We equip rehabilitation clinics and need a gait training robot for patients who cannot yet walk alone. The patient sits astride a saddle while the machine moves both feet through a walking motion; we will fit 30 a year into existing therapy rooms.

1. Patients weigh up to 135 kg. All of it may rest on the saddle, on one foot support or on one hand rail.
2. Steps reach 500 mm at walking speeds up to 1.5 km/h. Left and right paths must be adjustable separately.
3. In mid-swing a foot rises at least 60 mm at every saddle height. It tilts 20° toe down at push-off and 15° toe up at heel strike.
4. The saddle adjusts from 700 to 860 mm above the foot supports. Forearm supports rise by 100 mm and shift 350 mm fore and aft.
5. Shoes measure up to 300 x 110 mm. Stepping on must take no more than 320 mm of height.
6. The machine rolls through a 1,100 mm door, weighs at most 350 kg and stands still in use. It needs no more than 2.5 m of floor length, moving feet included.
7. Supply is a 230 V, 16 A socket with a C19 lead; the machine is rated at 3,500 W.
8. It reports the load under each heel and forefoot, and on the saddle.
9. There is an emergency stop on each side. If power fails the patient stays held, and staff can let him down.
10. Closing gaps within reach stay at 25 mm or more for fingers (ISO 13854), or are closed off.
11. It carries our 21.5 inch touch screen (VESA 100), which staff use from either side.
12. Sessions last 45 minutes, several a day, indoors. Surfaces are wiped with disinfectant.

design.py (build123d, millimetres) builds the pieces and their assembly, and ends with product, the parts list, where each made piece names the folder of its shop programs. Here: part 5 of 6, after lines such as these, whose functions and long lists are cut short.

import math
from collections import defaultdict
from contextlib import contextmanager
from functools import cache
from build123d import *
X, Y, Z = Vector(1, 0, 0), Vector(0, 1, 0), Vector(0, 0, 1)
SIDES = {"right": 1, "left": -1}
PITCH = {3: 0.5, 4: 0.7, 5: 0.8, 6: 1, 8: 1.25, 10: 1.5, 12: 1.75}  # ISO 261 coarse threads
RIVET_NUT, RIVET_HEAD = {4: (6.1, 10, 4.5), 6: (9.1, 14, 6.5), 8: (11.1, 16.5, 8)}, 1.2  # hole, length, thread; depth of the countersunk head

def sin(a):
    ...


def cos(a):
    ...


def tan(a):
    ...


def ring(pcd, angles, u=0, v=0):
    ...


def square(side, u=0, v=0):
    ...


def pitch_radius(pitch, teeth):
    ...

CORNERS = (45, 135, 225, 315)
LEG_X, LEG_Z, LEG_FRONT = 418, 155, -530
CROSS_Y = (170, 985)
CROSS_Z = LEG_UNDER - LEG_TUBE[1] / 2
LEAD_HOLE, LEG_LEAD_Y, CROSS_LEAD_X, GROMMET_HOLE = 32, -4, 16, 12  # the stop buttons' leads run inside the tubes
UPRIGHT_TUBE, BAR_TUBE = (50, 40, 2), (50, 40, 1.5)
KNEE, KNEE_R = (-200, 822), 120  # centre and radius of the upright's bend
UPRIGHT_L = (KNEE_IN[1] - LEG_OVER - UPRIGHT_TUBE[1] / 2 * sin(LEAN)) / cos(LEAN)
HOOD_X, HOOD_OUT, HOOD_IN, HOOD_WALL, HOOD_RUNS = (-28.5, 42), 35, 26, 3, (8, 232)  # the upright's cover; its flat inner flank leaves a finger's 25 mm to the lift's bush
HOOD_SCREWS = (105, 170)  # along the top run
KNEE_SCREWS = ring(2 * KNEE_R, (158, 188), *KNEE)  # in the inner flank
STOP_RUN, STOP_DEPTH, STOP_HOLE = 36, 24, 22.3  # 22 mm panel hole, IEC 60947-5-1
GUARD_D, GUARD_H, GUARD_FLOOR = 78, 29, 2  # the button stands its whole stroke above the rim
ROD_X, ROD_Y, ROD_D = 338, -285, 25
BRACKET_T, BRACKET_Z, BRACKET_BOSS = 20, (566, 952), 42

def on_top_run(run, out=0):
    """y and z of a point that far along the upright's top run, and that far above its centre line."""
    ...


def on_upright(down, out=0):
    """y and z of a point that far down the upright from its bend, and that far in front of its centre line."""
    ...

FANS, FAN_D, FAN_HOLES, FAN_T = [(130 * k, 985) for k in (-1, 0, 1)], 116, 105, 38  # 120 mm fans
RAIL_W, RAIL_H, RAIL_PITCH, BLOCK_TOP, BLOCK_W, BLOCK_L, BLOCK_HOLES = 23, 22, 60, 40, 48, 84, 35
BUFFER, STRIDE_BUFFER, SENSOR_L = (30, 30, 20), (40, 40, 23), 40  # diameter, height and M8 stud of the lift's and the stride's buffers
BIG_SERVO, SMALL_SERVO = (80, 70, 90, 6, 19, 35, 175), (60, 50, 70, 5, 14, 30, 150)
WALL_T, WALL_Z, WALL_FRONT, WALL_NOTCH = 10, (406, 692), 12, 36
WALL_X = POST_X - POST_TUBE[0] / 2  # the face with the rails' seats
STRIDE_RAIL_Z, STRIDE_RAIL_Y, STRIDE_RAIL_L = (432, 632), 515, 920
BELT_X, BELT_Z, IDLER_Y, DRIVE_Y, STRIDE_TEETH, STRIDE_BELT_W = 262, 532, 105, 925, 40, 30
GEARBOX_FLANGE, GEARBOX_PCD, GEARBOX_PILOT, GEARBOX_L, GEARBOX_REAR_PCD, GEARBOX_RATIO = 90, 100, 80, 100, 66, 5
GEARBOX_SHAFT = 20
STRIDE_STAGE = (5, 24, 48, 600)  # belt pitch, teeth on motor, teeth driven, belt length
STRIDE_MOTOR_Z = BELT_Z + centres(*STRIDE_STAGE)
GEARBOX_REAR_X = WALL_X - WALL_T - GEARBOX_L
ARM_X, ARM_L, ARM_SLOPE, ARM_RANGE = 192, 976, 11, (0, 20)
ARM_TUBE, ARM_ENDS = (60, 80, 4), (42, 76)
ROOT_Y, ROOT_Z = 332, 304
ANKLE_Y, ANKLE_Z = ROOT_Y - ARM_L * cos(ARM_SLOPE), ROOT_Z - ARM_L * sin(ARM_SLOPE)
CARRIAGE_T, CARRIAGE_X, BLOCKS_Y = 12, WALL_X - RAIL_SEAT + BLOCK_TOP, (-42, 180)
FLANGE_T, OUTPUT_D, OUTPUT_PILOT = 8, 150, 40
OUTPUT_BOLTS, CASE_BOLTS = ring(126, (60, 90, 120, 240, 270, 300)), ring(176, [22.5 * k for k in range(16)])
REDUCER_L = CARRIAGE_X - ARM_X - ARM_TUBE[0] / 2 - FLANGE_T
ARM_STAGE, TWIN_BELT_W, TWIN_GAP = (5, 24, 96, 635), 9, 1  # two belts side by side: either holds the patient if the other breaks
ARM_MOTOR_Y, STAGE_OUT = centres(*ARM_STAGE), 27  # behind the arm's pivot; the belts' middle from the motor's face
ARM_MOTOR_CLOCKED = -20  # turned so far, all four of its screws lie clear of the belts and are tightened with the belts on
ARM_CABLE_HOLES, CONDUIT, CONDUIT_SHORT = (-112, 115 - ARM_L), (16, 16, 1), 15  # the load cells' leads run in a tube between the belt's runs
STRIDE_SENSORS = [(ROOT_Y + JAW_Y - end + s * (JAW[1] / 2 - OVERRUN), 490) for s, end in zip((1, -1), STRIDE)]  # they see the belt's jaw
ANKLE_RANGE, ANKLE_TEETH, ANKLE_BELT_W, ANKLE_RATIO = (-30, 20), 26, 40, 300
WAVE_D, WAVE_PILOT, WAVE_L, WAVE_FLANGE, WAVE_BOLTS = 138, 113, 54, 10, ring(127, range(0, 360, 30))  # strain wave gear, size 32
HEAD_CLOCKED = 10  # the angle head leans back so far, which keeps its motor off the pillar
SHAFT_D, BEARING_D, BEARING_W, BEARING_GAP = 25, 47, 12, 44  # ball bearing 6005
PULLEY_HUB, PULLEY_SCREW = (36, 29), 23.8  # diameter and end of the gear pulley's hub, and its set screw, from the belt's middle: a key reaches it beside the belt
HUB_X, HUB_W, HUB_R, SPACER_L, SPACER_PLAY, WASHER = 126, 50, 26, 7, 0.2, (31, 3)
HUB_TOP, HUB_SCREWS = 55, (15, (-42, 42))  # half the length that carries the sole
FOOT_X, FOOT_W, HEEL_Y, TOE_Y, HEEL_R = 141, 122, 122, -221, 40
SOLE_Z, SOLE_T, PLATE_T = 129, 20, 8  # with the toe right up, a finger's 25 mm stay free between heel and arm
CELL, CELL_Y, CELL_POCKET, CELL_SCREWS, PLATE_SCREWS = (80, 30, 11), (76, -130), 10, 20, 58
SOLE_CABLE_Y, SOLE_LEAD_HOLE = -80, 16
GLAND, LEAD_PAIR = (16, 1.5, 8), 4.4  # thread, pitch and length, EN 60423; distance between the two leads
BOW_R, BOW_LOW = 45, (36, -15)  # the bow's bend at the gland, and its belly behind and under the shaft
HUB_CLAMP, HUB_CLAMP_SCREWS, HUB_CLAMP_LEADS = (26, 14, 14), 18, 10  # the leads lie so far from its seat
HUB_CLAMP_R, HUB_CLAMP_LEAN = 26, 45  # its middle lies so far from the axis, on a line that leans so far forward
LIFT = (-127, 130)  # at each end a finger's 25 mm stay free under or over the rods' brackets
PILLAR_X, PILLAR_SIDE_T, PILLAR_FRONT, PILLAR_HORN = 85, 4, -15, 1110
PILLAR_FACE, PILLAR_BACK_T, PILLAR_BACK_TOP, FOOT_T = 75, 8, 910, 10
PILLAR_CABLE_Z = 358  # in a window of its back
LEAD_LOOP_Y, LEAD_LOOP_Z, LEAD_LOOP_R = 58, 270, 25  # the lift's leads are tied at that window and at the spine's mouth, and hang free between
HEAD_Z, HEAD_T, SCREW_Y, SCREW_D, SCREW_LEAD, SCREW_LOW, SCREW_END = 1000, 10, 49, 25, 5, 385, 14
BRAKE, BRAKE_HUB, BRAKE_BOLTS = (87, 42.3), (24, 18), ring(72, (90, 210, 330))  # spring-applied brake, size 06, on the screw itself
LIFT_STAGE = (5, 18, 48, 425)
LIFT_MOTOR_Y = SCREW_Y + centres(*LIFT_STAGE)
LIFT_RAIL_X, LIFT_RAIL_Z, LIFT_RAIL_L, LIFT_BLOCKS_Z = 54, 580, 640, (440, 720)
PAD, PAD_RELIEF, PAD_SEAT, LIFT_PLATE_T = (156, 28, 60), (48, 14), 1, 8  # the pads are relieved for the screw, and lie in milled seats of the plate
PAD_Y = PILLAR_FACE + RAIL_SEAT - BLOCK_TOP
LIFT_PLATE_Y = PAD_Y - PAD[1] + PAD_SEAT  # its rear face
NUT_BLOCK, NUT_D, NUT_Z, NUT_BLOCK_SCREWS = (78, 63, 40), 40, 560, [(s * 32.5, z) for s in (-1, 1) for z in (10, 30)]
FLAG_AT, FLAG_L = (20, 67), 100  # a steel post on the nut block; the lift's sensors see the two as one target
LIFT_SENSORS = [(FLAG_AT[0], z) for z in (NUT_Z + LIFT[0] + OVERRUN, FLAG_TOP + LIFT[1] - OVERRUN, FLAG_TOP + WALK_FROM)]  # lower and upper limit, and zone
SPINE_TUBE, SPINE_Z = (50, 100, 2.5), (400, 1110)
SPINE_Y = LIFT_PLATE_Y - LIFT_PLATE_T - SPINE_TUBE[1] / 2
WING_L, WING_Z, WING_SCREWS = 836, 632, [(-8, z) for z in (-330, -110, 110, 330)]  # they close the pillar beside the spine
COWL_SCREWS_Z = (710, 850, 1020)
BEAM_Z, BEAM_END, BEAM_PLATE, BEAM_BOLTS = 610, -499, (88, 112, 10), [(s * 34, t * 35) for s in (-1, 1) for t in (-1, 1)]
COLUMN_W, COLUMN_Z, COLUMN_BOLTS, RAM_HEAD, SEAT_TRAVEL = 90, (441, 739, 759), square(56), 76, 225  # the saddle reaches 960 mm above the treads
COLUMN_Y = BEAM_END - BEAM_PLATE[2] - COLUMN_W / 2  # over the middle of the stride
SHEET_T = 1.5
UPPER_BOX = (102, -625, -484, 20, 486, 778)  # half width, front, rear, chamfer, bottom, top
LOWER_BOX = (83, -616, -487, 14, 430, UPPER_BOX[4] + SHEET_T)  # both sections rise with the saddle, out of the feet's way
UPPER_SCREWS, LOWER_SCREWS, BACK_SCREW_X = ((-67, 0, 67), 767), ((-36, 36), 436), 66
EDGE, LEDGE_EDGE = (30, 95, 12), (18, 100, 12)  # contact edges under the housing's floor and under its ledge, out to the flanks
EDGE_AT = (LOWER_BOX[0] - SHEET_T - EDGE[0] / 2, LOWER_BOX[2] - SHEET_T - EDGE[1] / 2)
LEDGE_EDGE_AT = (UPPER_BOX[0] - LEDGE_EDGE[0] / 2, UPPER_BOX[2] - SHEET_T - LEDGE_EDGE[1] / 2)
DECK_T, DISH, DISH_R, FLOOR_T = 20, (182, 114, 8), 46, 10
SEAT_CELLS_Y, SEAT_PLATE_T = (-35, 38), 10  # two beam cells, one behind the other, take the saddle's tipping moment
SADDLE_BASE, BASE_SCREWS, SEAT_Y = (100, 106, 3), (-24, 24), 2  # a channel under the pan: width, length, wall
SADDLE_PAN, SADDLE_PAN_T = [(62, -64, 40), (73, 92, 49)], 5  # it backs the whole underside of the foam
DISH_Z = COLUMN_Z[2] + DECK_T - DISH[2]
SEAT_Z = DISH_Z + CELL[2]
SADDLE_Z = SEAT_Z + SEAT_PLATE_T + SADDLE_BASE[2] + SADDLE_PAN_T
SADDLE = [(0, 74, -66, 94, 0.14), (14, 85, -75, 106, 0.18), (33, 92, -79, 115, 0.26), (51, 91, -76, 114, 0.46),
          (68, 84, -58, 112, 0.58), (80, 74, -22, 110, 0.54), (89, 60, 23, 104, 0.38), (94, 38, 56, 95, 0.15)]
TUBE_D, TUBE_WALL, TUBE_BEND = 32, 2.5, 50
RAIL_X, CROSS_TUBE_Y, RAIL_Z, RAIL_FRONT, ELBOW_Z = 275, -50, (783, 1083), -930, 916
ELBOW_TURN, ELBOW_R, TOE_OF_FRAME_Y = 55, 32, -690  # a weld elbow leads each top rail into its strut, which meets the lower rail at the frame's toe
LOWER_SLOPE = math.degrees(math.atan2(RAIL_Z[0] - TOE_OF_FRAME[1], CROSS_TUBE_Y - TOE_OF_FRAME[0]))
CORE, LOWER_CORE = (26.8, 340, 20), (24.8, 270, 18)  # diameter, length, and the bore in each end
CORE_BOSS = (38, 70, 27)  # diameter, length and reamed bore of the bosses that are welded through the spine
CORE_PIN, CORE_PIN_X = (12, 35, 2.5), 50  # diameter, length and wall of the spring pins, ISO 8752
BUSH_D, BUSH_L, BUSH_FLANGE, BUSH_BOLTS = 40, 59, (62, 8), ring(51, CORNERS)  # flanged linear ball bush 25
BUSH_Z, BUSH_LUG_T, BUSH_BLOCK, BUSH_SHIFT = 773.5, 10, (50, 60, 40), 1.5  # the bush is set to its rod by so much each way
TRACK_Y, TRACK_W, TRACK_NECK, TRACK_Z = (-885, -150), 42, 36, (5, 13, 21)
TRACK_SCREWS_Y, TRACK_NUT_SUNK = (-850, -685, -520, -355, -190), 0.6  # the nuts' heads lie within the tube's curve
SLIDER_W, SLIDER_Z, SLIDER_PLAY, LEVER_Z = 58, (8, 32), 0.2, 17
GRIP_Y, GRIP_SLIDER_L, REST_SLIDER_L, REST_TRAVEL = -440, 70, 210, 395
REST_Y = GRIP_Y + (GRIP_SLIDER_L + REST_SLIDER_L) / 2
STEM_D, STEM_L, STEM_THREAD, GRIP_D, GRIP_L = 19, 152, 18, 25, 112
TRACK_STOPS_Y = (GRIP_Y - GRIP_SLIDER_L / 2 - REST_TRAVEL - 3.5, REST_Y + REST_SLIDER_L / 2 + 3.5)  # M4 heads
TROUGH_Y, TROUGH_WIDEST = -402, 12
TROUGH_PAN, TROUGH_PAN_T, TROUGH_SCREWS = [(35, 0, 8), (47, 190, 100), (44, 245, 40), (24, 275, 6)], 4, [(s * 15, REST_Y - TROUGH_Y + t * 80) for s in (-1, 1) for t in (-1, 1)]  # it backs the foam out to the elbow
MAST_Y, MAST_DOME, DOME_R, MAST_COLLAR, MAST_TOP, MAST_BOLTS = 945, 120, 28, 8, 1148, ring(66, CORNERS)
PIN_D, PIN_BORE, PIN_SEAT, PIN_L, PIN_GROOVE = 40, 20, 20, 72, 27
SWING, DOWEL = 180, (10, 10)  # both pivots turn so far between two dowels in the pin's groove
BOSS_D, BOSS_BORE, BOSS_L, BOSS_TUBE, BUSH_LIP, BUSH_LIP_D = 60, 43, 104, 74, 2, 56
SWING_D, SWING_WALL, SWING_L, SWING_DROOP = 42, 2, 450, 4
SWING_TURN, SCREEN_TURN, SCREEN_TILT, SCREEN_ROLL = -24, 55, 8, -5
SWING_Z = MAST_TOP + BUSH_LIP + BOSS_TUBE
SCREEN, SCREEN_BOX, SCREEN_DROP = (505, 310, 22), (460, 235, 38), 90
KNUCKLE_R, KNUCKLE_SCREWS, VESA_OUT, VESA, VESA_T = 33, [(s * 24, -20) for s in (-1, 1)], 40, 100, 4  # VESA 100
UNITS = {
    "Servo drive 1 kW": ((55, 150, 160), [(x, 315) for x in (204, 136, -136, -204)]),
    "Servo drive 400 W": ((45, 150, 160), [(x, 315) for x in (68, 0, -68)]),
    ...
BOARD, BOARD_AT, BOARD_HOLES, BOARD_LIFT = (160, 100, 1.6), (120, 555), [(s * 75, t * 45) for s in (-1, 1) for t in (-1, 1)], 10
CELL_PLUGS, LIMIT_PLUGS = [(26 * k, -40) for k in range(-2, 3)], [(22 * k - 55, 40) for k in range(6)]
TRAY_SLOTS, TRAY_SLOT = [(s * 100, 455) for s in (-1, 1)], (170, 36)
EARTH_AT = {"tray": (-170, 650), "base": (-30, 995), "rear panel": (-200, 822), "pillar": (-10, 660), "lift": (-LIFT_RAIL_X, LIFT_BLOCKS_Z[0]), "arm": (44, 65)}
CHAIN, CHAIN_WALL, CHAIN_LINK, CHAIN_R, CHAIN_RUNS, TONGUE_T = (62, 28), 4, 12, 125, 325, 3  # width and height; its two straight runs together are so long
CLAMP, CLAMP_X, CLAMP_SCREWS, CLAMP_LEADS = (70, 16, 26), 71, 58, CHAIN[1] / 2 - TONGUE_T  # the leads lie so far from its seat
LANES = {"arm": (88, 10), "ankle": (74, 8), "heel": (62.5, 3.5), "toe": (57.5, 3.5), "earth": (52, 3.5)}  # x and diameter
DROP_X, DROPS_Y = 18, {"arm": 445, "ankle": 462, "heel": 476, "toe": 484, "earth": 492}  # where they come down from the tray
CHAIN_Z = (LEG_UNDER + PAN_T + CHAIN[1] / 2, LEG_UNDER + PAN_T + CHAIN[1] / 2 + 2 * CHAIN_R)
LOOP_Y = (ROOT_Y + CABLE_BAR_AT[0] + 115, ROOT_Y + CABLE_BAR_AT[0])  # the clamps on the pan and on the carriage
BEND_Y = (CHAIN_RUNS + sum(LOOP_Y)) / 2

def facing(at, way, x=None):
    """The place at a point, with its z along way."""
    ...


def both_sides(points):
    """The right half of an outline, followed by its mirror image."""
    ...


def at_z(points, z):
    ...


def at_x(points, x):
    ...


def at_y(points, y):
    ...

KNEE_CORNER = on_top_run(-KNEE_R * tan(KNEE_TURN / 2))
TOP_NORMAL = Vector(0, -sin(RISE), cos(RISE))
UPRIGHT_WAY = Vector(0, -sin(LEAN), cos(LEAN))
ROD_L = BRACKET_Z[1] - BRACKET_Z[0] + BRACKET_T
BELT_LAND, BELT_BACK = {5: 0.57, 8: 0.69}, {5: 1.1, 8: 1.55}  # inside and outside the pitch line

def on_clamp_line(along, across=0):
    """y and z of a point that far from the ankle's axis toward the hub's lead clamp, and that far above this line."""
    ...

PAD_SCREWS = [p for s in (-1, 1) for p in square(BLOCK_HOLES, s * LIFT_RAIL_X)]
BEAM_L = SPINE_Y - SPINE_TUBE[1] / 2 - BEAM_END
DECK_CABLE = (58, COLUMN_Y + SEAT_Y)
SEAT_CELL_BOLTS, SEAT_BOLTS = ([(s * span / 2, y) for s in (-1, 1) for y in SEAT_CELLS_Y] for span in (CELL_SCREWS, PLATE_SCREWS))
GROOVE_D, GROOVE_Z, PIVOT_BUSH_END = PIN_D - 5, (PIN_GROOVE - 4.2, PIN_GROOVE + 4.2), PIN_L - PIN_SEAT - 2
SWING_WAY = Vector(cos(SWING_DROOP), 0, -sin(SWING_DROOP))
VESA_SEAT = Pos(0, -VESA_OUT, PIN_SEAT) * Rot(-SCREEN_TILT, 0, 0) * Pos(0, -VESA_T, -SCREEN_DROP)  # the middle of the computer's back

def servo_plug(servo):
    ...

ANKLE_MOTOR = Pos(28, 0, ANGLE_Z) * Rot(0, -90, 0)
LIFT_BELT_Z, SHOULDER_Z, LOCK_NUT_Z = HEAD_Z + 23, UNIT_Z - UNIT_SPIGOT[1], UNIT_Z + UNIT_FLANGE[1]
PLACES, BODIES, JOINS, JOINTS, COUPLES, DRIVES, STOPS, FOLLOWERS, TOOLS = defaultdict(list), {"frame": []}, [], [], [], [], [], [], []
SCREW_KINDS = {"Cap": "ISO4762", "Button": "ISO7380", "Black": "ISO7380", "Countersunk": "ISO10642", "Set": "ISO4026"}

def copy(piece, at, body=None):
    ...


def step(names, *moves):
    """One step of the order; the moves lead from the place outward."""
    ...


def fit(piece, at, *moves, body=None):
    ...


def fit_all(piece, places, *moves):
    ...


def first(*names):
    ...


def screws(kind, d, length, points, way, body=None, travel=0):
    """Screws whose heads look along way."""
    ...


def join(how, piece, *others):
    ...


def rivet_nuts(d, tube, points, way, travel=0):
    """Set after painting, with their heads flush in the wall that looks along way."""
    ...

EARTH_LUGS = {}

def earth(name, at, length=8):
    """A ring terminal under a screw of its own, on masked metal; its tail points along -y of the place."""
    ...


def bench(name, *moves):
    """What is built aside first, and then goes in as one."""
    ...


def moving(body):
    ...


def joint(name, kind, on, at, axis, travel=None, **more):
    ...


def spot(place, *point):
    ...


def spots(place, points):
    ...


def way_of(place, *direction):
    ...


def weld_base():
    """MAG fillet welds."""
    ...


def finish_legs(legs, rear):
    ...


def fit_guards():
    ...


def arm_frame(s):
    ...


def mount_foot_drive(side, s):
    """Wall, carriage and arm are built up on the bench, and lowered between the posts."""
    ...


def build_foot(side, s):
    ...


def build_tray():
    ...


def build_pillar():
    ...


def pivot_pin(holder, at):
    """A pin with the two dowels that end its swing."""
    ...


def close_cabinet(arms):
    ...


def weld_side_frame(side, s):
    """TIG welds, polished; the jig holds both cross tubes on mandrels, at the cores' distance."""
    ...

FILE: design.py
def build_lift_frame(buffers):
    with moving("lift"):
        pads = fit_all("Lift pad", [Pos(0, PAD_Y, z) for z in LIFT_BLOCKS_Z], -Y * 80)
        STOPS.extend({"joint": "lift", "at": end, "between": pair} for end, *pair in zip(LIFT, pads, buffers))
        with bench("lift frame", -Y * 700):
            spine = first(copy("Spine", Pos(0, SPINE_Y, 0)))
            beam = fit("Saddle beam", Pos(0, BEAM_END + BEAM_L / 2, BEAM_Z), -Y * 30)
            join("weld", spine, beam, fit("Lift plate", Pos(0, LIFT_PLATE_Y, 0), Y * 30))
            join("weld", beam, fit("Beam plate", Pos(0, BEAM_END, BEAM_Z), -Y * 30))
            axles = [Pos(0, CROSS_TUBE_Y, z) * Rot(slope, 0, 0) for z, slope in zip(RAIL_Z, (LOWER_SLOPE, 0))]
            bosses = fit_all("Core boss", axles, X * CORE_BOSS[1])
            join("weld", spine, *bosses, fit("Spine cap", Pos(0, SPINE_Y, SPINE_Z[1]), Z * 20))
            cores = [fit(piece, at * Rot(0, 90, 0), X * (CORE[1] / 2 + CORE_BOSS[1])) for piece, at in zip(("Lower core", "Rail core"), axles)]
            for pair in zip(bosses, cores):
                join("press", *pair)
            for side, s in SIDES.items():
                with bench(f"{side} side frame", X * s * (CORE[1] / 2 + 30)):
                    tubes = weld_side_frame(side, s)
                for at, tube, core in zip(axles, tubes, cores):
                    join("press", fit("Spring pin", at * Pos(s * CORE_PIN_X, 0, 0), way_of(at, 0, 0, CORE_PIN[1] + 5)), tube, core)
                rivet_nuts(4, spine, [(s * SPINE_TUBE[0] / 2, CROSS_TUBE_Y, z) for z in COWL_SCREWS_Z], X * s)
        front = LIFT_PLATE_Y - LIFT_PLATE_T
        earth("lift", facing(*at_y([EARTH_AT["lift"]], front), -Y, X), 6)
        bolts = [(x, z + v) for x, v in PAD_SCREWS for z in LIFT_BLOCKS_Z]
        fit_all("Washer M6", [facing(p, -Y) for p in at_y(bolts, front)], -Y * 10)
        screws("Cap", 6, 45, at_y(bolts, front - 1.6), -Y)
        for pair in (NUT_BLOCK_SCREWS[:2], NUT_BLOCK_SCREWS[2:]):
            screws("Cap", 6, 20, [(x, front, NUT_Z + v) for x, v in pair], -Y, travel=60)
    for s in SIDES.values():
        wing = Pos(0, 0, WING_Z) * Rot(0, 90 - 90 * s, 0)
        fit("Pillar wing", wing, X * s * 65, -Y * 6, Z * 950)
        screws("Button", 4, 6, spots(wing, at_x(WING_SCREWS, PILLAR_X + SHEET_T)), X * s)
        lug = Pos(s * ROD_X, ROD_Y, BUSH_Z)
        with moving("lift"):
            fit("Ball bush", lug * Pos(0, 0, BUSH_LUG_T / 2), Z * 60, -Y * 60)
            fit("Bush block", lug * Pos(0, 0, -BUSH_LUG_T / 2), -Z * 50, -Y * 60)
            screws("Cap", 5, 25, spots(lug, at_z(BUSH_BOLTS, BUSH_LUG_T / 2 + 3)), Z)
        rod = Pos(s * ROD_X, ROD_Y, BRACKET_Z[0] - BRACKET_T / 2)
        fit("Guide rod", rod, Z * (ROD_L + 10))
        fit("End washer", rod * Pos(0, 0, ROD_L), Z * 10)
        screws("Button", 6, 16, [spot(rod, 0, 0, ROD_L + WASHER[1])], Z)
        screws("Set", 6, 8, [(s * (ROD_X - ROD_D / 2 - 7.99), ROD_Y, z) for z in BRACKET_Z], -X * s)
    with moving("lift"):
        for piece in ("Lower cowl", "Upper cowl"):
            fit(piece, Pos(), -Y * 110, Z * 120)
        for s in SIDES.values():
            screws("Button", 4, 16, [(s * (SPINE_TUBE[0] / 2 + 6), CROSS_TUBE_Y, z) for z in COWL_SCREWS_Z], X * s)


def housing_screws(box, pattern, rear):
    screws("Black", 4, 10, [(x, box[1], pattern[1]) for x in pattern[0]], -Y)
    screws("Black", 4, 10, [(x, box[2], pattern[1]) for x in rear], Y)


def build_saddle():
    axis, floor_z = Pos(0, COLUMN_Y, 0), COLUMN_Z[0] - FLOOR_T
    joint("seat", "slide", "lift", (0, COLUMN_Y, COLUMN_Z[1]), Z, (0, SEAT_TRAVEL))
    with moving("lift"):
        column = step([copy("Seat column", axis), copy("Seat ram", axis, "seat")], Z * 400)
        screws("Cap", 8, 25, [(x, BEAM_END, BEAM_Z + z) for x, z in BEAM_BOLTS], Y)
    with moving("seat"):
        with bench("saddle housing", Z * 400):  # TIG corner welds
            lower = first(copy("Lower housing", Pos()))
            join("weld", lower, *fit_all("Lower housing back", [Pos(0, LOWER_BOX[2] - SHEET_T / 2, 0) * Rot(0, 0, turn) for turn in (0, 180)], Y * 20))
            rim, upper = fit("Housing rim", Pos(0, 0, UPPER_BOX[4]), Z * 20), fit("Upper housing", Pos(), Z * 20)
            join("weld", rim, lower, upper)
            join("weld", upper, fit("Upper housing back", Pos(0, UPPER_BOX[2], 0), Y * 20))
            floor = fit("Housing floor", Pos(0, 0, floor_z), -Z * 20)
            housing_screws(LOWER_BOX, LOWER_SCREWS, (-BACK_SCREW_X, BACK_SCREW_X))
            for holder, piece, at, z in ((floor, "Contact edge", EDGE_AT, floor_z), (rim, "Ledge contact edge", LEDGE_EDGE_AT, UPPER_BOX[4])):
                join("glue", holder, *fit_all(piece, [facing(p, -Z, X) for p in at_z(both_sides([at]), z)], -Z * 80))
            fit("Saddle deck", Pos(0, 0, COLUMN_Z[2]), Z * 30)
            housing_screws(UPPER_BOX, UPPER_SCREWS, UPPER_SCREWS[0])
        screws("Countersunk", 6, 25, spots(axis, at_z(COLUMN_BOLTS, DISH_Z)), Z)
        fit_all("Seat load cell", [axis * Pos(0, y, DISH_Z) for y in SEAT_CELLS_Y], Z * 20)
        screws("Cap", 5, 16, spots(axis, at_z(SEAT_CELL_BOLTS, DISH_Z + 5)), Z)
        fit("Seat plate", axis * Pos(0, 0, SEAT_Z), Z * 20)
        screws("Countersunk", 8, 20, spots(axis, at_z(SEAT_BOLTS, SEAT_Z + SEAT_PLATE_T)), Z)
        with bench("saddle", Z * 30):
            base = first(copy("Saddle base", facing(spot(axis, 0, SEAT_Y, SADDLE_Z - SADDLE_PAN_T), -Z, Y)))
            join("weld", base, pan := fit("Saddle pan", axis * Pos(0, 0, SADDLE_Z), Z * 30))
            join("glue", pan, saddle := fit("Saddle", axis * Pos(0, 0, SADDLE_Z), Z * 30))
        for s in SIDES.values():
            screws("Black", 4, 10, spots(axis, [(s * SADDLE_BASE[0] / 2, SEAT_Y + y, SEAT_Z + SEAT_PLATE_T / 2) for y in BASE_SCREWS]), X * s)
    DRIVES.append({"joint": "seat", "by": column, "rated": 2000, "peak": 2000, "speed": 15, "brake": True})
    TOOLS.append({"on": saddle, "at": [0, COLUMN_Y + 25, SADDLE_Z + SADDLE[-1][0]], "payload_kg": 135})


def build_rests(side, s):
    out, rail = X * s, Pos(s * RAIL_X, 0, RAIL_Z[1])
    grip, rest = f"{side} grip", f"{side} rest"
    with moving("lift"):
        track = fit("Track", rail, Z * 30)
        screws("Countersunk", 4, 16, spots(rail, [(0, y, TRACK_Z[2]) for y in TRACK_SCREWS_Y]), Z)
    sliders = {}
    for name, piece, y in ((rest, "Rest slider", REST_Y), (grip, "Grip slider", GRIP_Y)):
        at = rail * Pos(0, y, 0) * Rot(0, 0, 90 - 90 * s)
        with moving(name):
            with bench(name, -Y * (y - TRACK_Y[0] + REST_SLIDER_L)):
                sliders[name] = first(copy(piece, at))
                if name == rest:
                    seat = rail * Pos(0, TROUGH_Y, SLIDER_Z[1])
                    pan = fit("Trough pan", seat, Z * 20)
                    screws("Countersunk", 4, 10, spots(seat, at_z(TROUGH_SCREWS, TROUGH_PAN_T)), Z)
                    join("glue", pan, fit("Forearm trough", seat * Pos(0, 0, TROUGH_PAN_T), Z * 20))
                else:
                    stem = fit("Grip stem", at * Pos(0, 0, SLIDER_Z[1]), Z * 20)
                    screws("Countersunk", 8, 25, [spot(at, 0, 0, TRACK_Z[2])], -Z)
                    join("clamp", stem, fit("Hand grip", rail * Pos(0, y, SLIDER_Z[1] + STEM_L + 3 - GRIP_L), Z * GRIP_L))
            lever = fit("Clamp lever", facing(spot(at, -TRACK_W / 2, 0, LEVER_Z), -out, (0, -0.2, -1)), -out * 15)
        joint(name, "slide", "lift", spot(at, 0, 0, LEVER_Z), -Y, (0, REST_TRAVEL), holds_by=[lever, track], **({"after": {grip: REST_TRAVEL}} if name == rest else {}))
    with moving("lift"):
        front, rear = screws("Cap", 4, 6, spots(rail, [(s * TRACK_W / 2, y, LEVER_Z) for y in TRACK_STOPS_Y]), out)
    STOPS.extend([{"joint": grip, "at": REST_TRAVEL, "between": [sliders[grip], front]}, {"joint": grip, "at": 0, "between": [sliders[grip], sliders[rest]]},
                  {"joint": rest, "at": 0, "between": [sliders[rest], rear]}])


def build_hood(side, s):
    out, button = X * s, f"{side} stop button"
    seat = facing((s * LEG_X, *on_top_run(STOP_RUN, HOOD_OUT)), TOP_NORMAL, X)
    collar = seat * Pos(0, 0, GUARD_FLOOR)
    joint(button, "slide", "frame", collar.position, -TOP_NORMAL, (0, 5))
    with bench(f"{side} hood", UPRIGHT_WAY * 130):
        first(copy(f"{side.title()} hood", Pos(s * LEG_X, 0, 0)))
        fit("Stop guard", seat, TOP_NORMAL * 20)
        step([copy("Stop body", collar), copy("Stop head", collar, button)], TOP_NORMAL * 60)
        fit("Stop nut", seat * Pos(0, 0, -HOOD_WALL), -TOP_NORMAL * 70)
    screws("Button", 4, 16, [(s * (LEG_X + UPRIGHT_TUBE[0] / 2 + 6), *on_top_run(run)) for run in HOOD_SCREWS], out)
    screws("Button", 4, 14, at_x(KNEE_SCREWS, s * (LEG_X + HOOD_X[0])), -out)


SWING_FRAME = Pos(0, MAST_Y, SWING_Z) * Rot(0, 0, SWING_TURN)
BOSSES = (SWING_FRAME * Pos(0, 0, -BOSS_TUBE), SWING_FRAME * Pos(SWING_WAY * SWING_L + Z * BOSS_TUBE) * Rot(0, 180, 0))
KNUCKLE_FRAME = Pos(spot(BOSSES[1], 0, 0, -BUSH_LIP)) * Rot(0, 0, SCREEN_TURN)
SCREEN_FRAME = KNUCKLE_FRAME * VESA_SEAT * Rot(0, SCREEN_ROLL, 0)


def build_monitor(mast_pin):
    along, knuckle, screen = way_of(SWING_FRAME, *SWING_WAY), KNUCKLE_FRAME, SCREEN_FRAME
    with moving("monitor arm"):
        with bench("swing arm", Z * 70):  # TIG welds
            tube = first(copy("Swing tube", SWING_FRAME * Rot(0, SWING_DROOP, 0) * Pos(SWING_L / 2, 0, 0)))
            sleeves = [fit("Pivot boss", at, along * t * 30) for at, t in zip(BOSSES, (-1, 1))]
            join("weld", tube, *sleeves)
            for sleeve, at in zip(sleeves, BOSSES):
                join("press", sleeve, fit("Pivot bush", at * Pos(0, 0, -BUSH_LIP), way_of(at, 0, 0, -60)))
                join("press", sleeve, fit("Round plug", at * Pos(0, 0, BOSS_L), way_of(at, 0, 0, 20)))
        with moving("monitor"), bench("monitor set", Z * 70):
            pin = pivot_pin(first(copy("Knuckle", knuckle)), knuckle * Rot(180, 0, 0))
            fit("Vesa plate", knuckle, Z * 20)
            screws("Button", 6, 16, spots(knuckle, at_z(KNUCKLE_SCREWS, PIN_SEAT + VESA_T)), Z)
            fit("Computer", screen, way_of(screen, 0, -30, 0))
            join("glue", *step([copy("Monitor", screen), copy("Monitor glass", screen)], way_of(screen, 0, -30, 0)))
            screws("Cap", 4, 50, spots(screen, at_y(square(VESA), VESA_T)), way_of(screen, 0, 1, 0))
        # Set screws in the pins' grooves keep the pivots on, set their friction and meet the dowels.
        brakes = [screws("Set", 8, 12, [spot(at, 0, GROOVE_D / 2 + 11.99, PIN_GROOVE - BUSH_LIP)], way_of(at, 0, 1, 0))[0] for at in BOSSES]
    square_on = SWING_TURN + 90 - SCREEN_TURN
    joint("monitor arm", "hinge", "frame", SWING_FRAME.position, Z, (0, SWING), holds_by=[brakes[0], mast_pin])
    joint("monitor", "hinge", "monitor arm", knuckle.position, Z, (square_on - SWING / 2, square_on + SWING / 2), holds_by=[brakes[1], pin], after={"monitor arm": 90 - SWING_TURN})
    for name, brake, dowels in (("monitor arm", brakes[0], (1, 2)), ("monitor", brakes[1], (3, 4))):
        travel = next(j["range"] for j in JOINTS if j["name"] == name)
        STOPS.extend({"joint": name, "at": end, "between": [brake, f"Dowel-{k}"]} for end, k in zip(travel, dowels))

def lay_out():
    finish_legs(*weld_base())
    fit_guards()
    arms = [mount_foot_drive(side, s) for side, s in SIDES.items()]
    build_tray()
    buffers = build_pillar()
    mast_pin = close_cabinet(arms)
    build_lift_frame(buffers)
    for side, s in SIDES.items():
        build_foot(side, s)
    build_saddle()
    for side, s in SIDES.items():
        build_rests(side, s)
        build_hood(side, s)
    build_monitor(mast_pin)


def copies(piece, shape):
    return [shape.located(at) for at in PLACES[piece]]


# ---------------------------------------------------------------- the list of pieces
STEEL, SHEET, ALUMINIUM, STAINLESS = "mild steel S235", "aluminium 5052-H32", "aluminium 6061-T6", "stainless steel 304"
GREY, PANEL_GREY, LIGHT, WHITE, DARK, SILVER = "#8f9195 paint", "#85888b paint", "#a9aaad paint", "#ebebed paint", "#3a3b3d paint", "#d2d3d6 paint"
MADE = [
    ("structural steel S355", GREY, ["Leg tube", "Front cross tube", "Rear cross tube", "Upright"]),
    (STEEL, GREY, ["Castor pad", "Bearer", "Right post", "Left post", "Post cap", "Side sill", "Middle sill", "Gusset", "Rod bracket",
                   "Spine", "Saddle beam", "Beam plate", "Lift plate"]),
    (STEEL, WHITE, ["Side bar", "Vesa plate"]),
    (STEEL, DARK, ["Pillar side", "Pillar back", "Pillar foot", "Bearing plate", "Buffer lug", "Panel strip"]),
    ("structural steel S355", SILVER, ["Arm tube", "Root flange", "Gear flange", "Flange lug", "Jack bar", "Root rib", "Stop lug", "Ankle stop", "Pocket lid"]),
    (SHEET, GREY, ["Outer leg side", "Inner leg side", "Front leg top", "Rear leg top"]),
    (ALUMINIUM, GREY, ["Cover stud"]),
    (SHEET, WHITE, ["Rear panel", "Skirt", "Skirt corner", "Belly pan", "Sill cover"]),
    (SHEET, DARK, ["Pillar wing", "Head guard"]),
    (SHEET, PANEL_GREY, ["Front panel"]),
    (SHEET, LIGHT, ["Upper housing", "Upper housing back", "Lower housing", "Lower housing back", "Housing rim"]),
    (STAINLESS, "chrome", ["Right top rail", "Left top rail", "Lower bow", "Lower rail", "Rail strut", "Rail stay", "Rail sleeve", "Belt loop"]),
    (STAINLESS, "stainless steel", ["Bush lug", "End washer", "Hub spacer", "Pivot pin"]),
    ("alloy steel 42CrMo4", "blackened steel", ["Rail core"]),
    ("hardened shaft steel", "ground steel", ["Guide rod"]),
    ("alloy steel 42CrMo4", "blackened steel", ["Ankle shaft"]),
    (ALUMINIUM, "aluminium", ["Side wall", "Roof plate", "Motor plate", "Carriage", "Belt jaw", "Bearing housing", "Sole", "Footplate", "Strap lug", "Lift pad", "Nut block", "Housing floor", "Saddle deck", "Bush block", "Grip stem", "Knuckle",
                             "Seat plate", "Cable bar", "Left side wall", "Left carriage", "Stop bar", "Pillar head"]),
    ("aluminium 6063-T6", "aluminium", ["Track", "Grip slider", "Rest slider", "Batten", "Lead conduit"]),
    ("aluminium 6063-T6", "black paint", ["Saddle base"]),
    (ALUMINIUM, "black paint", ["Saddle pan", "Trough pan"]),
    ("aluminium 7075-T6", "aluminium", ["Ankle hub", "Left ankle hub"]),
    (SHEET, "aluminium", ["Heel cup", "Tray"]),
    (ALUMINIUM, WHITE, ["Mast foot", "Pivot boss", "Swing tube"]),
    ("ABS", "#ebebed plastic", ["Right skin", "Left skin", "Leg cap", "Top cap", "Cap boss", "Top hatch", "Hatch boss", "Hatch ledge", "Shutter guide"]),
    ("PA12", "#9a9ca0 paint", ["Right hood", "Left hood", "Arm cap"]),
    ("PA12", "#7b7c7e paint", ["Upper cowl", "Lower cowl"]),
    ("PA12", "#e6b40c paint", ["Stop guard"]),
    ("acetal (POM)", "black plastic", ["Pivot bush"]),
    ("foam", "#17171a plastic", ["Saddle", "Forearm trough"]),  # integral-skin polyurethane
    ("acetal (POM)", "#050505 plastic", ["Slot shutter"]),
    ("FR4", "green", ["Sensor board"]),
    ("alloy steel 42CrMo4", "blackened steel", ["Lower core"]),
    ("structural steel S355", GREY, ["Core boss"]),
    (STEEL, GREY, ["Spine cap"]),
]


def thread(d, starts, way, depth, male=False, pitch=None):
    return [{"male": male, "d": d, "pitch": pitch or PITCH[d], "from": list(p), "to": list(Vector(p) + way * depth)} for p in starts]


def bought(name, material, finish, parts):
    """The pieces of one unit as sold: piece, grams, threads."""
    return {piece: {"bought": name, "material": material, "finish": finish, "grams": grams, **({"threads": threads[0]} if threads else {})} for piece, grams, *threads in parts}


def bought_pulley(piece, pitch, teeth, bore, grams, screw=5, kind="flanged"):
    r = pitch_radius(pitch, teeth) - BELT_LAND[pitch]
    return bought(f"timing pulley {pitch}M, {teeth} teeth, {kind}, bore {bore}, keyway", "aluminium", "aluminium",
                  [(piece, grams, thread(screw, [(0, bore / 2, 0)], Y, r - bore / 2))])


def bought_belt(piece, name, grams):
    return {piece: {"bought": "timing belt " + name, "material": "rubber", "finish": "black rubber", "grams": grams, "flexible": True}}


def piece_list():
    block_threads = thread(6, at_z(square(BLOCK_HOLES), BLOCK_TOP), -Z, 9)
    big = "AC servo motor 1 kW 230 V, 3.18 N m, 6000 rpm at most, 80 flange, brake, absolute encoder"
    small = "AC servo motor 400 W 230 V, 1.27 N m, 60 flange, brake, absolute encoder"
    castor, monitor = "swivel castor 100 x 30, M12 stem, total lock, 200 kg", "21.5 inch touch monitor 24 V 25 W, bonded glass, VESA 100"
    lock, brake = "floor lock for 95 mm under the frame, pedal with a toggle past centre, sprung rubber foot", "spring-applied brake 4 N m, 24 V 20 W, bore 14"
    stop, ankle = "emergency stop button 22 mm, 40 mm head, short body, twist release, 2 NC", f"servo gear motor 400 W 230 V, brake, absolute encoder, bevel 3:1 and strain wave gearbox size 32, together {ANKLE_RATIO}:1, 280 N m, cross roller output"
    pieces = {name: {"folder": name.lower().replace(" ", "_"), "material": material, "finish": finish} for material, finish, names in MADE for name in names}
    for unit in (
        bought(castor, "steel", "zinc steel", [("Castor stem", 130, thread(12, [(0, 0, 0)], Z, 20, True)), ("Castor fork", 380)]),
        bought(castor, "PA6", "#8d8a80 plastic", [("Castor wheel", 150)]),
        bought(castor, "polyurethane", "#3c3c3c plastic", [("Castor tyre", 90)]),
        bought("rectangular tube plug for 80 x 40 x 2", "LDPE", "black plastic", [("Tube plug", 18)]),
        bought("rectangular tube plug for 80 x 40 x 1.5", "LDPE", "black plastic", [("Cross tube plug", 18)]),
        bought("tube plug 60, round", "LDPE", "#ebebed plastic", [("Round plug", 10)]),
        bought(f"railing weld elbow {TUBE_D} x {TUBE_WALL}, {ELBOW_TURN} degrees, radius {ELBOW_R}, polished", "stainless steel", "chrome", [("Rail elbow", 56)]),
        bought(f"profile rail and carriage 25, {STRIDE_RAIL_L} long, 26.5 kN", "bearing steel", "ground steel", [("Stride rail", 2950), ("Stride block", 510, block_threads)]),
        bought(f"profile rail and carriage 25, {LIFT_RAIL_L} long, 26.5 kN", "bearing steel", "ground steel", [("Lift rail", 2050), ("Lift block", 510, block_threads)]),
        bought("grommet 12 x 8, for a 2 mm wall", "rubber", "black rubber", [("Grommet", 0.7)]),
        bought("grommet 12 x 8, for a 4 mm wall", "rubber", "black rubber", [("Arm grommet", 0.8)]),
        bought("cable gland M16 x 1.5, sealing insert for two leads of 3.5", "PA6", "light grey plastic", [("Arm gland", 6.5, thread(GLAND[0], [(0, 0, 0)], -Z, GLAND[2], True, GLAND[1]))]),
        bought("split cable clamp, rubber insert for two leads of 3.5", "PA6", "light grey plastic", [("Hub clamp", 5)]),
        bought("grommet 16 x 12, for a 6 mm wall", "rubber", "black rubber", [("Roof grommet", 1.5)]),
        bought("open cable bush for square tube 16 x 16 x 1", "LDPE", "black plastic", [("Conduit bush", 0.6)]),
        bought("grommet strip for 4 mm sheet, 380 long", "rubber", "black rubber", [("Edge trim", 6)]),
        bought("split cable clamp, rubber inserts for five leads", "PA6", "black plastic", [("Cable clamp", 30)]),
        bought("energy chain 50 x 20 inside, radius 125, 720 long, with end brackets and separators", "PA6", "black plastic", [("Chain end", 15)]),
        bought(lock, "steel", "zinc steel", [("Floor lock", 650)]), bought(lock, "rubber", "black rubber", [("Floor lock foot", 250)]),
        bought("stop pad 20 x 20 x 4, 95 Shore A", "polyurethane", "#c9a227 plastic", [("Stop pad", 2)]),
        bought("self-adhesive closed-cell sealing tape 9 x 1.5, 2600 long", "EPDM foam", "black rubber", [("Hatch seal", 6)]),
        {"Slot brush": {"bought": "self-adhesive brush seal for a 78 x 337 opening, two rows of stiff bristles", "material": "PA6", "finish": "black plastic", "grams": 80, "flexible": True}},
        *(bought(f"safety contact edge {w} x {high}, {length} long, two channels, normally closed, 24 V", "rubber", "black rubber", [(name, grams)])
          for name, (w, length, high), grams in (("Contact edge", EDGE, 45), ("Ledge contact edge", LEDGE_EDGE, 25))),
        *(bought(f"blind rivet nut M{d}, countersunk head, sheet 1.5-3.5", "stainless steel", "stainless steel", [(f"Rivet nut M{d}", grams, thread(d, [(0, 0, -RIVET_NUT[d][1])], Z, RIVET_NUT[d][2]))])
          for d, grams in ((4, 1.3), (6, 4), (8, 6))),
        *(bought(f"rubber buffer {d} x {high}, M8 stud, steel face", "rubber", "black rubber", [(name, grams, thread(8, [(0, 0, 0)], -Z, stud, True))])
          for name, (d, high, stud), grams in (("Buffer", BUFFER, 55), ("Stride buffer", STRIDE_BUFFER, 105))),
        bought("inductive limit sensor M12, 24 V, 4 mm on any metal", "brass", "chrome", [("Limit sensor", 25, thread(12, [(0, 0, 0)], -Z, 34, True, 1))]),
        bought("inductive safety sensor M12, 24 V, two safe outputs, 4 mm on any metal", "brass", "chrome", [("Zone sensor", 25, thread(12, [(0, 0, 0)], -Z, 34, True, 1))]),
        bought(big, "aluminium", "black paint", [("Big servo", 3500)]), bought(big, "steel", "ground steel", [("Big servo shaft", 215)]),
        bought(small, "aluminium", "black paint", [("Small servo", 1700)]), bought(small, "steel", "ground steel", [("Small servo shaft", 110)]),
        bought("planetary gearbox 80, 5:1, input shaft, 110 N m", "steel", "grey steel",
               [("Stride gearbox", 2000, thread(6, at_z(ring(GEARBOX_REAR_PCD, CORNERS), -GEARBOX_L), Z, 12)), ("Gearbox output", 235), ("Gearbox input", 205)]),
        bought(ankle, "steel", "grey steel", [("Ankle gearbox", 3200, thread(5, at_z(WAVE_BOLTS, 0), -Z, WAVE_FLANGE)), ("Ankle gear output", 440)]),
        bought(ankle, "aluminium", "black paint", [("Ankle motor", 2500)]),
        bought("cycloidal reducer size 100, 161:1, 1000 N m at 15 rpm, 1700 at 2.5 rpm, 2500 peak, sealed, with main bearings", "steel", "grey steel",
               [("Reducer case", 4800, thread(8, at_z(CASE_BOLTS, 0), -Z, 20)), ("Reducer output", 4600, thread(12, at_z(OUTPUT_BOLTS, -REDUCER_L), Z, 20)), ("Reducer input", 115)]),
        bought_pulley("Motor pulley", 5, STRIDE_STAGE[1], 19, 40), bought_pulley("Gearbox pulley", 5, STRIDE_STAGE[2], 19, 190),
        bought_pulley("Arm motor pulley", 5, ARM_STAGE[1], 19, 50, kind="wide, flanged"), bought_pulley("Reducer pulley", 5, ARM_STAGE[2], 19, 950, kind="wide"),
        bought_pulley("Lift motor pulley", 5, LIFT_STAGE[1], 14, 25, screw=4), bought_pulley("Lift screw pulley", 5, LIFT_STAGE[2], SCREW_END, 190),
        bought_pulley("Stride pulley", 8, STRIDE_TEETH, GEARBOX_SHAFT, 650),
        bought(f"timing pulley 8M, {ANKLE_TEETH} teeth, flanged, bore {SHAFT_D}, two keyways", "steel", "blackened steel", [("Ankle pulley", 820)]),
        bought(f"timing pulley 8M, {ANKLE_TEETH} teeth, flanged, with hub, bore {SHAFT_D}, two keyways", "steel", "blackened steel",
               [("Ankle gear pulley", 845, thread(4, [(0, SHAFT_D / 2, -PULLEY_SCREW)], Y, (PULLEY_HUB[0] - SHAFT_D) / 2))]),
        bought("toothed idler 8M, 40 teeth, on two sealed ball bearings", "aluminium", "aluminium", [("Idler wheel", 650), ("Idler hub", 160, thread(10, [(0, 0, WALL_X - BELT_X)], Z, 24))]),
        bought_belt("Stride motor belt", "HTD 5M, 15 wide, 600 long", 35), bought_belt("Arm belt", "HTD 5M, 9 wide, 635 long", 22), bought_belt("Lift belt", "HTD 5M, 15 wide, 425 long", 25),
        bought_belt("Stride belt", "HTD 8M, 30 wide, 1960 long", 280), bought_belt("Ankle belt", f"8M carbon cord, {ANKLE_BELT_W} wide, 2160 long", 400),
        bought("ball screw and nut 25 x 5, thread 505 long, 16.9 kN, with safety nut", "bearing steel", "bright steel",
               [("Ball screw", 2000, thread(20, [(0, 0, LOCK_NUT_Z - SHOULDER_Z)], Z, 10, True, 1)), ("Ball nut", 470)]),
        bought("ball screw support unit FK20, paired angular contact bearings", "steel", "blackened steel", [("Screw bearing unit", 900), ("Screw bearing rings", 150)]),
        bought(brake, "steel", "zinc steel", [("Screw brake", 1110), ("Screw brake hub", 50)]),
        bought("precision lock nut M20 x 1", "steel", "blackened steel", [("Screw lock nut", 35, thread(20, [(0, 0, 0)], Z, 9, pitch=1))]),
        bought("shaft circlip DIN 471 14 x 1, groove 13.4 x 1.1", "spring steel", "blackened spring steel", [("Circlip", 0.65)]),
        bought("linear ball bearing 25 x 40 x 59 with steel load plates, self-aligning, two-flat flange, sealed, 3.1 kN static", "bearing steel", "chrome", [("Ball bush", 340)]),
        bought("lifting column actuator 24 V 100 W, 2000 N, three stages, 225 stroke, self-locking, end switches, absolute position sensor", "aluminium", "aluminium",
               [("Seat column", 3400, thread(8, [(x, COLUMN_W / 2, BEAM_Z + z) for x, z in BEAM_BOLTS], -Y, 18)),
                ("Seat ram", 1300, thread(6, at_z(COLUMN_BOLTS, COLUMN_Z[2]), -Z, 14))]),
        *(bought(f"planar beam load cell {kg} kg, 2 mV/V", "stainless steel", "stainless steel", [(name, 160, thread(8, [(s * PLATE_SCREWS / 2, 0, CELL[2]) for s in (-1, 1)], -Z, CELL[2]))])
          for name, kg in (("Foot load cell", 150), ("Seat load cell", 300))),
        *(unit for name in ("Ankle", "Toe") for unit in (
            bought(f"padded ratchet binding strap, {name.lower()}", "PA6", "#121316 plastic", [(f"{name} strap", 45), (f"{name} buckle", 15)]),
            bought(f"padded ratchet binding strap, {name.lower()}", "aluminium", "chrome", [(f"{name} buckle lever", 10)]))),
        bought("lock-on hand grip 19 x 112, with clamp collars", "TPE", "#101114 plastic", [("Hand grip", 45)]),
        bought("clamping lever M5 x 10 with brass thrust pad, lever 30 mm", "zinc", "black paint", [("Clamp lever", 22, thread(5, [(0, 0, 0)], Z, 10, True))]),
        bought(stop, "PA6", "black plastic", [("Stop body", 30, thread(22, [(0, 0, 0)], -Z, 13, True, 1.5)), ("Stop nut", 4, thread(22, [(0, 0, 0)], -Z, 6, pitch=1.5))]),
        bought(stop, "PA6", "#b81c30 plastic", [("Stop head", 14)]),
        bought("push button 22 mm, flush, spring return, 2 NO, 24 V", "PA6", "black plastic",
               [("Push button", 25, thread(22, [(0, 0, 0)], -Z, 13, True, 1.5)), ("Push button cap", 3), ("Push button nut", 4, thread(22, [(0, 0, 0)], -Z, 6, pitch=1.5))]),
        bought(monitor, "ABS", "#141518 plastic", [("Monitor", 2300, thread(4, at_y(square(VESA), -SCREEN_BOX[2]), -Y, 10))]),
        bought(monitor, "glass", "#dde5f0 plastic", [("Monitor glass", 500)]),
        bought("fanless medical computer 24 V 30 W, VESA 100 through holes", "aluminium", "#c4c4c6 paint", [("Computer", 2200)]),
        bought("servo drive 1 kW 230 V, 6 A, 18 A peak, safe torque off, brake output, built-in chopper and 50 W braking resistor", "PC-ABS", "dark grey plastic", [("Servo drive 1 kW", 1300)]),
        bought("servo drive 400 W 230 V, 2.8 A, 9 A peak, safe torque off, brake output", "PC-ABS", "dark grey plastic", [("Servo drive 400 W", 900)]),
        bought("medical power supply 230 V to 24 V 350 W, enclosed", "aluminium", "aluminium", [("Power supply", 760)]),
        bought("EtherCAT motion controller 24 V 15 W", "aluminium", "black paint", [("Motion controller", 600)]),
        bought("configurable safety controller 24 V, eight two-channel inputs, six safe outputs, manual reset", "PA6", "yellow plastic", [("Safety controller", 350)]),
        bought("NiMH battery pack 24 V 2 Ah, fused, with thermistor", "ABS", "black plastic", [("Battery", 640)]),
        bought("emergency lowering module 24 V 10 A, with charger and battery monitor", "PA6", "grey plastic", [("Lowering module", 180)]),
        bought("contactor 25 A, 24 V coil", "PA6", "grey plastic", [("Contactor", 480)]),
        bought("medical mains filter 250 V 16 A", "steel", "zinc steel", [("Mains filter", 300)]),
        bought("circuit breaker, two poles, 16 A, curve C, 250 V", "PA6", "white plastic", [("Circuit breaker", 220)]),
        bought("fuse block 24 V, six ways, with fuses 1 to 7.5 A", "PA6", "black plastic", [("Fuse block", 90)]),
        bought("earth bar, seven ways", "brass", "brass", [("Earth bar", 70)]),
        bought("DC motor drive 24 V 10 A", "aluminium", "aluminium", [("Column drive", 150)]),
        bought("medical power supply 230 V to 300 V DC 3000 W, isolated, power factor corrected, enclosed, fused", "aluminium", "aluminium", [("Drive supply", 4000)]),
        bought("fan 120 x 38, 24 V 10 W, 260 m3/h in free air", "PBT", "black plastic", [("Fan", 280, thread(4, at_z(square(FAN_HOLES), 0), Z, FAN_T))]),
        bought("IEC C20 inlet 16 A 250 V, with two-pole switch and thermal fuse breaker", "PA6", "black plastic", [("Mains inlet", 60)]),
        bought("ring terminal M4, earth", "copper", "tin", [("Earth lug", 1)]),
        bought("hexagon standoff M3 x 10, male and female", "brass", "brass", [("Board spacer", 2, thread(3, [(0, 0, 0)], -Z, 6, True) + thread(3, [(0, 0, BOARD_LIFT)], -Z, 7))]),
        bought(f"hexagon standoff M6 x {FLAG_L}, male and female", "steel", "zinc steel", [("Sensor flag", 67, thread(6, [(0, 0, 0)], -Z, 10, True))]),
        bought(f"slotted spring pin ISO 8752 {CORE_PIN[0]} x {CORE_PIN[1]}, heavy", "spring steel", "zinc steel", [("Spring pin", 19)]),
        bought("parallel key DIN 6885 A 8 x 7 x 40", "steel C45", "bright steel", [("Key", 17)]),
        {"Bearing inner ring": {"bought": "BEARING 6005"}, "Bearing outer ring": {"bought": "BEARING 6005"}, "Sensor nut": {"bought": "ISO4035 M12x1"}, "Dowel": {"bought": "ISO2338 10x10"}},
        {f"{name} M{d}": {"bought": f"{standard} M{d}"} for name, standard, sizes in (("Washer", "ISO7089", (6, 8, 10)), ("Nut", "ISO4032", (3, 4)), ("Lock nut", "ISO7040", (5, 6))) for d in sizes},
    ):
        pieces.update(unit)
    for name in PLACES:
        kind, _, size = name.partition(" screw M")
        if size:
            pieces[name] = {"bought": f"{SCREW_KINDS[kind]} M{size}", **({"finish": "blackened steel"} if kind == "Black" else {})}
    return pieces


def walking_show():
    """Rails and saddle rise to the patient, and the feet take two steps each: one slides back in stance while the other swings forward."""
    def foot(side, stride, arm, pitch):
        return {f"{side} stride": stride, f"{side} arm": arm, f"{side} ankle": pitch - arm}

    cycle = [(150, 1, 12), (-100, 1, 0), (-350, 3, -20), (-100, 6, -4)]  # heel strike, mid stance, toe off, mid swing
    show = [{"move": {"lift": 80, "seat": 120}, "seconds": 1.2}, {"move": {**foot("right", *cycle[0]), **foot("left", *cycle[2])}, "seconds": 0.8}]
    show += [{"move": {**foot("right", *cycle[k % 4]), **foot("left", *cycle[(k + 2) % 4])}, "seconds": 0.6, "steady": True} for k in range(1, 9)]
    return show + [{"move": {**foot("right", 0, 0, 0), **foot("left", 0, 0, 0)}, "seconds": 0.7}, {"move": {"lift": 0, "seat": 0}, "seconds": 1.2}]


# ---------------------------------------------------------------- cables
POWER, MAINS, SIGNAL, LOW_VOLT, EARTH = "#d9731a rubber", "black rubber", "#2a2a2c rubber", "#27408b rubber", "#7fb52a rubber"
TRAY_TOP, UNDER_TRAY, SLOT_Y = WALL_Z[1], WALL_Z[1] - 18, TRAY_SLOTS[0][1]
LOW_RUN = TRAY_TOP - 38  # leads tied under the tray


def lead(d, finish, *runs):
    """A cable along (body, corners) runs, bent at 3.2 diameters or at a corner's own radius; between two runs it hangs free."""
    through = []
    for body, corners in runs:
        points = [Vector(*tuple(p)[:3]) for p in corners]
        ways = [(b - a).normalized() for a, b in zip(points, points[1:])]
        stations = [(points[0], ways[0])]
        for p, given, a, b in zip(points[1:], corners[1:], ways, ways[1:]):
            reach = (tuple(given) + (3.2 * d,))[3] * tan(a.get_angle(b) / 2)
            stations += [(p - a * reach, a), (p + b * reach, b)]
        through += [[body, [round(v, 2) for v in p], [round(v, 4) for v in way]] for p, way in stations + [(points[-1], ways[-1])]]
    return {"d": d, "finish": finish, "through": through}


def terminal(unit, x=0, y=0, k=0):
    """A point on the top of an electrical unit."""
    size, places = UNITS[unit]
    return Vector(places[k][0] + x, places[k][1] + y, TRAY_TOP + size[2] + 8 * unit.startswith("Servo"))


def board_plug(at):
    return Vector(BOARD_AT[0] + at[0], BOARD_AT[1] + at[1], TRAY_TOP + BOARD_LIFT + BOARD[2])


def hop(d, finish, a, b, rise=0):
    top = max(a.Z, b.Z) + 4 * d + rise
    return lead(d, finish, ("frame", [a, (a.X, a.Y, top), (b.X, b.Y, top), b]))


def down_from_board(at, rise):
    p = board_plug(at)
    return [p, p + Z * rise, (p.X, SLOT_Y + 11, p.Z + rise), (p.X, SLOT_Y + 11, UNDER_TRAY)]


def motor_socket(x):
    (_, depth, height), places = UNITS["Servo drive 1 kW"]
    return Vector(x, places[0][1] + depth / 2 + 8, TRAY_TOP + height - 35)


def earth_lead(way, name, *runs):
    """From a way of the earth bar, up, along the runs, and square onto a ring terminal's tail."""
    start, runs = terminal("Earth bar", 0, 8 * way - 24), [(body, list(corners)) for body, corners in runs]
    runs[0][1][:0] = [start, Vector(start.X, start.Y, runs[0][1][0][2])]
    runs[-1][1].extend(spots(EARTH_LUGS[name], [(0, -12, 16), (0, -12, 1)]))
    return lead(3.5, EARTH, *runs)


def earth_down(way, z):
    x = 6 * way - 176
    return [(x, SLOT_Y + 8, TRAY_TOP + 60 + 5 * way), (x, SLOT_Y + 8, z)]


def foot_drive_leads(side, s, cell_plugs, limit_plugs):
    stride, arm, ankle, level = f"{side} stride", f"{side} arm", f"{side} ankle", arm_frame(s)
    on_arm = lambda x, y, z: spot(level, s * (x - ARM_X), y, z)
    on_foot = lambda x, y, z: (s * x, ANKLE_Y + y, ANKLE_Z + z)
    sockets = [motor_socket(s * x) for x in (204, 136, 68)]

    def fixed(lane):
        """Down between the two carriages, over the pan and through the chain's lower run."""
        x, y = s * LANES[lane][0], DROPS_Y[lane]
        return [(s * DROP_X, y, LOW_RUN - 90), (s * DROP_X, y, CHAIN_Z[0]), (x, LOOP_Y[0] - 35, CHAIN_Z[0]), (x, BEND_Y, CHAIN_Z[0])]

    carried = lambda lane: [(s * LANES[lane][0], y, CHAIN_Z[1]) for y in (BEND_Y, LOOP_Y[1] - 10)]
    to_chain = lambda socket, lane: ("frame", [socket, (socket.X, SLOT_Y - 8, socket.Z), (s * (LANES[lane][0] - 8), SLOT_Y - 8, LOW_RUN), *fixed(lane)])
    for t in (-1, 1):  # the chain's links roll between its two ends; they are drawn as two strands round the leads
        x, ends = s * CLAMP_X + t * (CHAIN[0] - CHAIN[1]) / 2, [y + CLAMP[1] / 2 + CHAIN_LINK for y in LOOP_Y]
        lower, upper = ([(x, y, z), (x, BEND_Y, z)] for y, z in zip(ends, CHAIN_Z))
        yield lead(CHAIN[1] - 2, "black plastic", ("frame", lower), (stride, upper[::-1]))
    out, _, back = servo_plug(BIG_SERVO)
    plug = Vector(s * (GEARBOX_REAR_X - back), DRIVE_Y, STRIDE_MOTOR_Z + out)
    yield lead(10, POWER, ("frame", [sockets[0], sockets[0] + Y * 60, plug + Z * 50, plug]))
    lean, turn = Vector(0, -sin(ARM_MOTOR_CLOCKED), cos(ARM_MOTOR_CLOCKED)), LOOP_Y[1] - 41
    plug = Vector(s * (CARRIAGE_X + back), ROOT_Y + ARM_MOTOR_Y, ROOT_Z) + lean * out
    yield lead(10, POWER, to_chain(sockets[1], "arm"),
               (stride, [carried("arm")[0], (s * LANES["arm"][0], turn, CHAIN_Z[1]), (plug.X, turn, CHAIN_Z[1]), plug + lean * (CHAIN_Z[1] - plug.Z) / lean.Z, plug]))
    up, _, across = spot(ANKLE_MOTOR, *servo_plug(SMALL_SERVO))
    x, y, z = ARM_X - ARM_TUBE[0] / 2 - FLANGE_T + across, up * sin(HEAD_CLOCKED), up * cos(HEAD_CLOCKED)
    yield lead(8, POWER, to_chain(sockets[2], "ankle"), (stride, carried("ankle")), (arm, [on_arm(x + 30, y + 30, z), on_arm(x + 30, y, z), on_arm(x, y, z)]))
    way, low = 2 + (s < 0), LOW_RUN - 14
    yield earth_lead(way, arm, ("frame", earth_down(way, low) + [(s * DROP_X, DROPS_Y["earth"], low), *fixed("earth")[1:]]), (stride, carried("earth")),
                     (arm, [on_arm(ARM_X - 54, EARTH_AT["arm"][0], EARTH_AT["arm"][1] + 36)]))
    for t, at, y, lane in zip((1, -1), cell_plugs, CELL_Y, ("heel", "toe")):
        a, run, inside, beside_hub = t * LEAD_PAIR / 2, SOLE_Z + SOLE_T - CELL_POCKET / 2, ARM_X - ARM_TUBE[0] / 2 + ARM_TUBE[2] + CONDUIT[0] / 2, HUB_X - HUB_W / 2 - HUB_CLAMP_LEADS
        rear, front = ARM_CABLE_HOLES
        yield lead(3.5, SIGNAL, ("frame", down_from_board(at, 25) + [(s * DROP_X, DROPS_Y[lane], LOW_RUN - 20), *fixed(lane)[1:]]), (stride, carried(lane)),
                   (arm, [on_arm(128 + a, 30, 92), on_arm(128 + a, rear, 92), on_arm(128 + a, rear, a), on_arm(inside, rear, a), on_arm(inside, front, a),
                          (*on_arm(beside_hub, front, a), BOW_R), on_arm(beside_hub, BOW_LOW[0] - ARM_L, BOW_LOW[1] + a)]),
                   (ankle, [on_foot(beside_hub, *on_clamp_line(0, a)), on_foot(beside_hub, *on_clamp_line(-SOLE_CABLE_Y / sin(HUB_CLAMP_LEAN), a)),
                            on_foot(FOOT_X, SOLE_CABLE_Y + a, 100), on_foot(FOOT_X, SOLE_CABLE_Y + a, run),
                            on_foot(FOOT_X + HUB_SCREWS[0], SOLE_CABLE_Y + t * 15, run), on_foot(FOOT_X + HUB_SCREWS[0], y - t * CELL[1] / 2, run)]))
    for t, at, (y, z) in zip((1, -1), limit_plugs, STRIDE_SENSORS):  # to the drive's own limit input, and on from there to the board
        limit, onward = (terminal("Servo drive 1 kW", 0, t * dy, 0 if s > 0 else 3) for dy in (11, 27))
        x, high = s * (166 + 4 * t), limit.Z + 45
        yield lead(4, SIGNAL, ("frame", [limit, (limit.X, limit.Y, high), (x, SLOT_Y + 5, high), (x, SLOT_Y + 5, UNDER_TRAY), (s * 180, y, UNDER_TRAY), (s * 180, y, z), (s * (WALL_X + 1 - SENSOR_L), y, z)]))
        yield hop(4, SIGNAL, onward, board_plug(at), 40 + 3 * t)
    relay, x = terminal("Safety controller", 15, 20 * s), s * CROSS_LEAD_X
    yield lead(5, SIGNAL, ("frame", [(s * LEG_X, *on_top_run(STOP_RUN, HOOD_OUT + GUARD_FLOOR - STOP_DEPTH)), (s * LEG_X, *on_top_run(STOP_RUN, -5)), (s * LEG_X, *KNEE_CORNER, KNEE_R - 20),
                                     (s * LEG_X, *on_upright(UPRIGHT_L + 32)), (s * LEG_X, CROSS_Y[0], LEG_Z), (s * LEG_X, CROSS_Y[0], CROSS_Z), (x, CROSS_Y[0], CROSS_Z), (x, 240, CROSS_Z),
                                     (x, 240, LOW_RUN), (2 * x, SLOT_Y, LOW_RUN), (2 * x, SLOT_Y, relay.Z + 25), relay + Z * 25, relay]))


def hanging_loop(x):
    """From the pillar's window down to the loop's lowest point."""
    return [(x, LEAD_LOOP_Y, PILLAR_CABLE_Z), (x, LEAD_LOOP_Y, LEAD_LOOP_Z, LEAD_LOOP_R), (x, LEAD_LOOP_Y - LEAD_LOOP_R - 1, LEAD_LOOP_Z)]

def lift_leads():
    out, _, back = servo_plug(SMALL_SERVO)
    plug, socket = Vector(0, LIFT_MOTOR_Y + out, HEAD_Z + back), motor_socket(0)
    yield lead(8, POWER, ("frame", [socket, socket + Y * 35, (0, socket.Y + 35, plug.Z), plug]))
    coil, output = Vector(0, SCREW_Y + BRAKE[0] / 2, HEAD_Z - 26), terminal("Servo drive 400 W", 0, -11, 1)
    yield lead(4, LOW_VOLT, ("frame", [output, output + Z * 50, (-48, 250, coil.Z), (-48, coil.Y + 30, coil.Z), coil + Y * 30, coil]))
    (low, *upper), y = at_y(LIFT_SENSORS, PILLAR_FACE - 1 + SENSOR_L), PILLAR_FACE + 58
    yield lead(4, SIGNAL, ("frame", down_from_board(LIMIT_PLUGS[1], 42) + [(low[0], y, UNDER_TRAY), (low[0], y, low[2]), low]))
    for sensor, at, x, z in zip(upper, (board_plug(LIMIT_PLUGS[0]), terminal("Safety controller", 15, -42)), (34, -34), (TRAY_TOP + 75, TRAY_TOP + 45)):
        yield lead(4, SIGNAL, ("frame", [at, at + Z * 55, (x, 480, at.Z + 55), (x, 410, z), (x, 210, z), (sensor[0], y, z), (sensor[0], y, sensor[2]), sensor]))
    drive, relay, position = terminal("Column drive", 0, -25), terminal("Safety controller", 0, -30), terminal("Column drive", 14, -25)
    for d, finish, x, start in ((7, POWER, -3, [drive, drive + Z * 30, (-48, SLOT_Y + 8, drive.Z + 30), (-48, SLOT_Y + 8, LOW_RUN - 12)]), (3.5, SIGNAL, 3, down_from_board(CELL_PLUGS[0], 25)),
                                (3.5, SIGNAL, 7.5, [relay, relay + Z * 18, (relay.X + 10, SLOT_Y + 8, relay.Z + 18), (relay.X + 10, SLOT_Y + 8, LOW_RUN - 20)]),
                                (3.5, SIGNAL, 12, [position, position + Z * 18, (40, SLOT_Y + 8, position.Z + 18), (40, SLOT_Y + 8, LOW_RUN - 20)])):
        yield lead(d, finish, ("frame", start + [(x, 225, LOW_RUN - 12), (x, 225, PILLAR_CABLE_Z), *hanging_loop(x)]),
                   ("lift", [(x, -12, SPINE_Z[0]), (x, -12, BEAM_Z), (x, COLUMN_Y + COLUMN_W / 2, BEAM_Z)]))
    low, x = LOW_RUN - 26, -11
    yield earth_lead(1, "lift", ("frame", earth_down(1, low) + [(-30, SLOT_Y + 8, low), (x, 210, low), (x, 210, PILLAR_CABLE_Z), *hanging_loop(x)]),
                     ("lift", [(EARTH_AT["lift"][0], LIFT_PLATE_Y - LIFT_PLATE_T - 16, SPINE_Z[0] - 10)]))
    yield earth_lead(4, "pillar", ("frame", earth_down(4, UNDER_TRAY) + [(-40, 400, UNDER_TRAY), (EARTH_AT["pillar"][0], 130, EARTH_AT["pillar"][1] - 12)]))
    # The seat's two load cells, in parallel, and the four contact edges, in series, plug into the column, which has leads of its own inside.
    (x, y), run, socket = DECK_CABLE, DISH_Z + 4, COLUMN_Z[2] - 9
    for t, cell in zip((-1, 1), SEAT_CELLS_Y):
        yield lead(3.5, SIGNAL, ("seat", [(17, COLUMN_Y + cell - t * CELL[1] / 2, run), (17, y + 2 * t, run), (x, y + 2 * t, run), (x, y + 2 * t, socket), (RAM_HEAD / 2, y + 2 * t, socket)]))
        for (u, v), low, high in ((EDGE_AT, COLUMN_Z[0] - FLOOR_T, socket - 5), (LEDGE_EDGE_AT, UPPER_BOX[4], socket - 1)):
            yield lead(3.5, SIGNAL, ("seat", [(t * u, v, low), (t * u, v, high), (t * RAM_HEAD / 2, v, high)]))
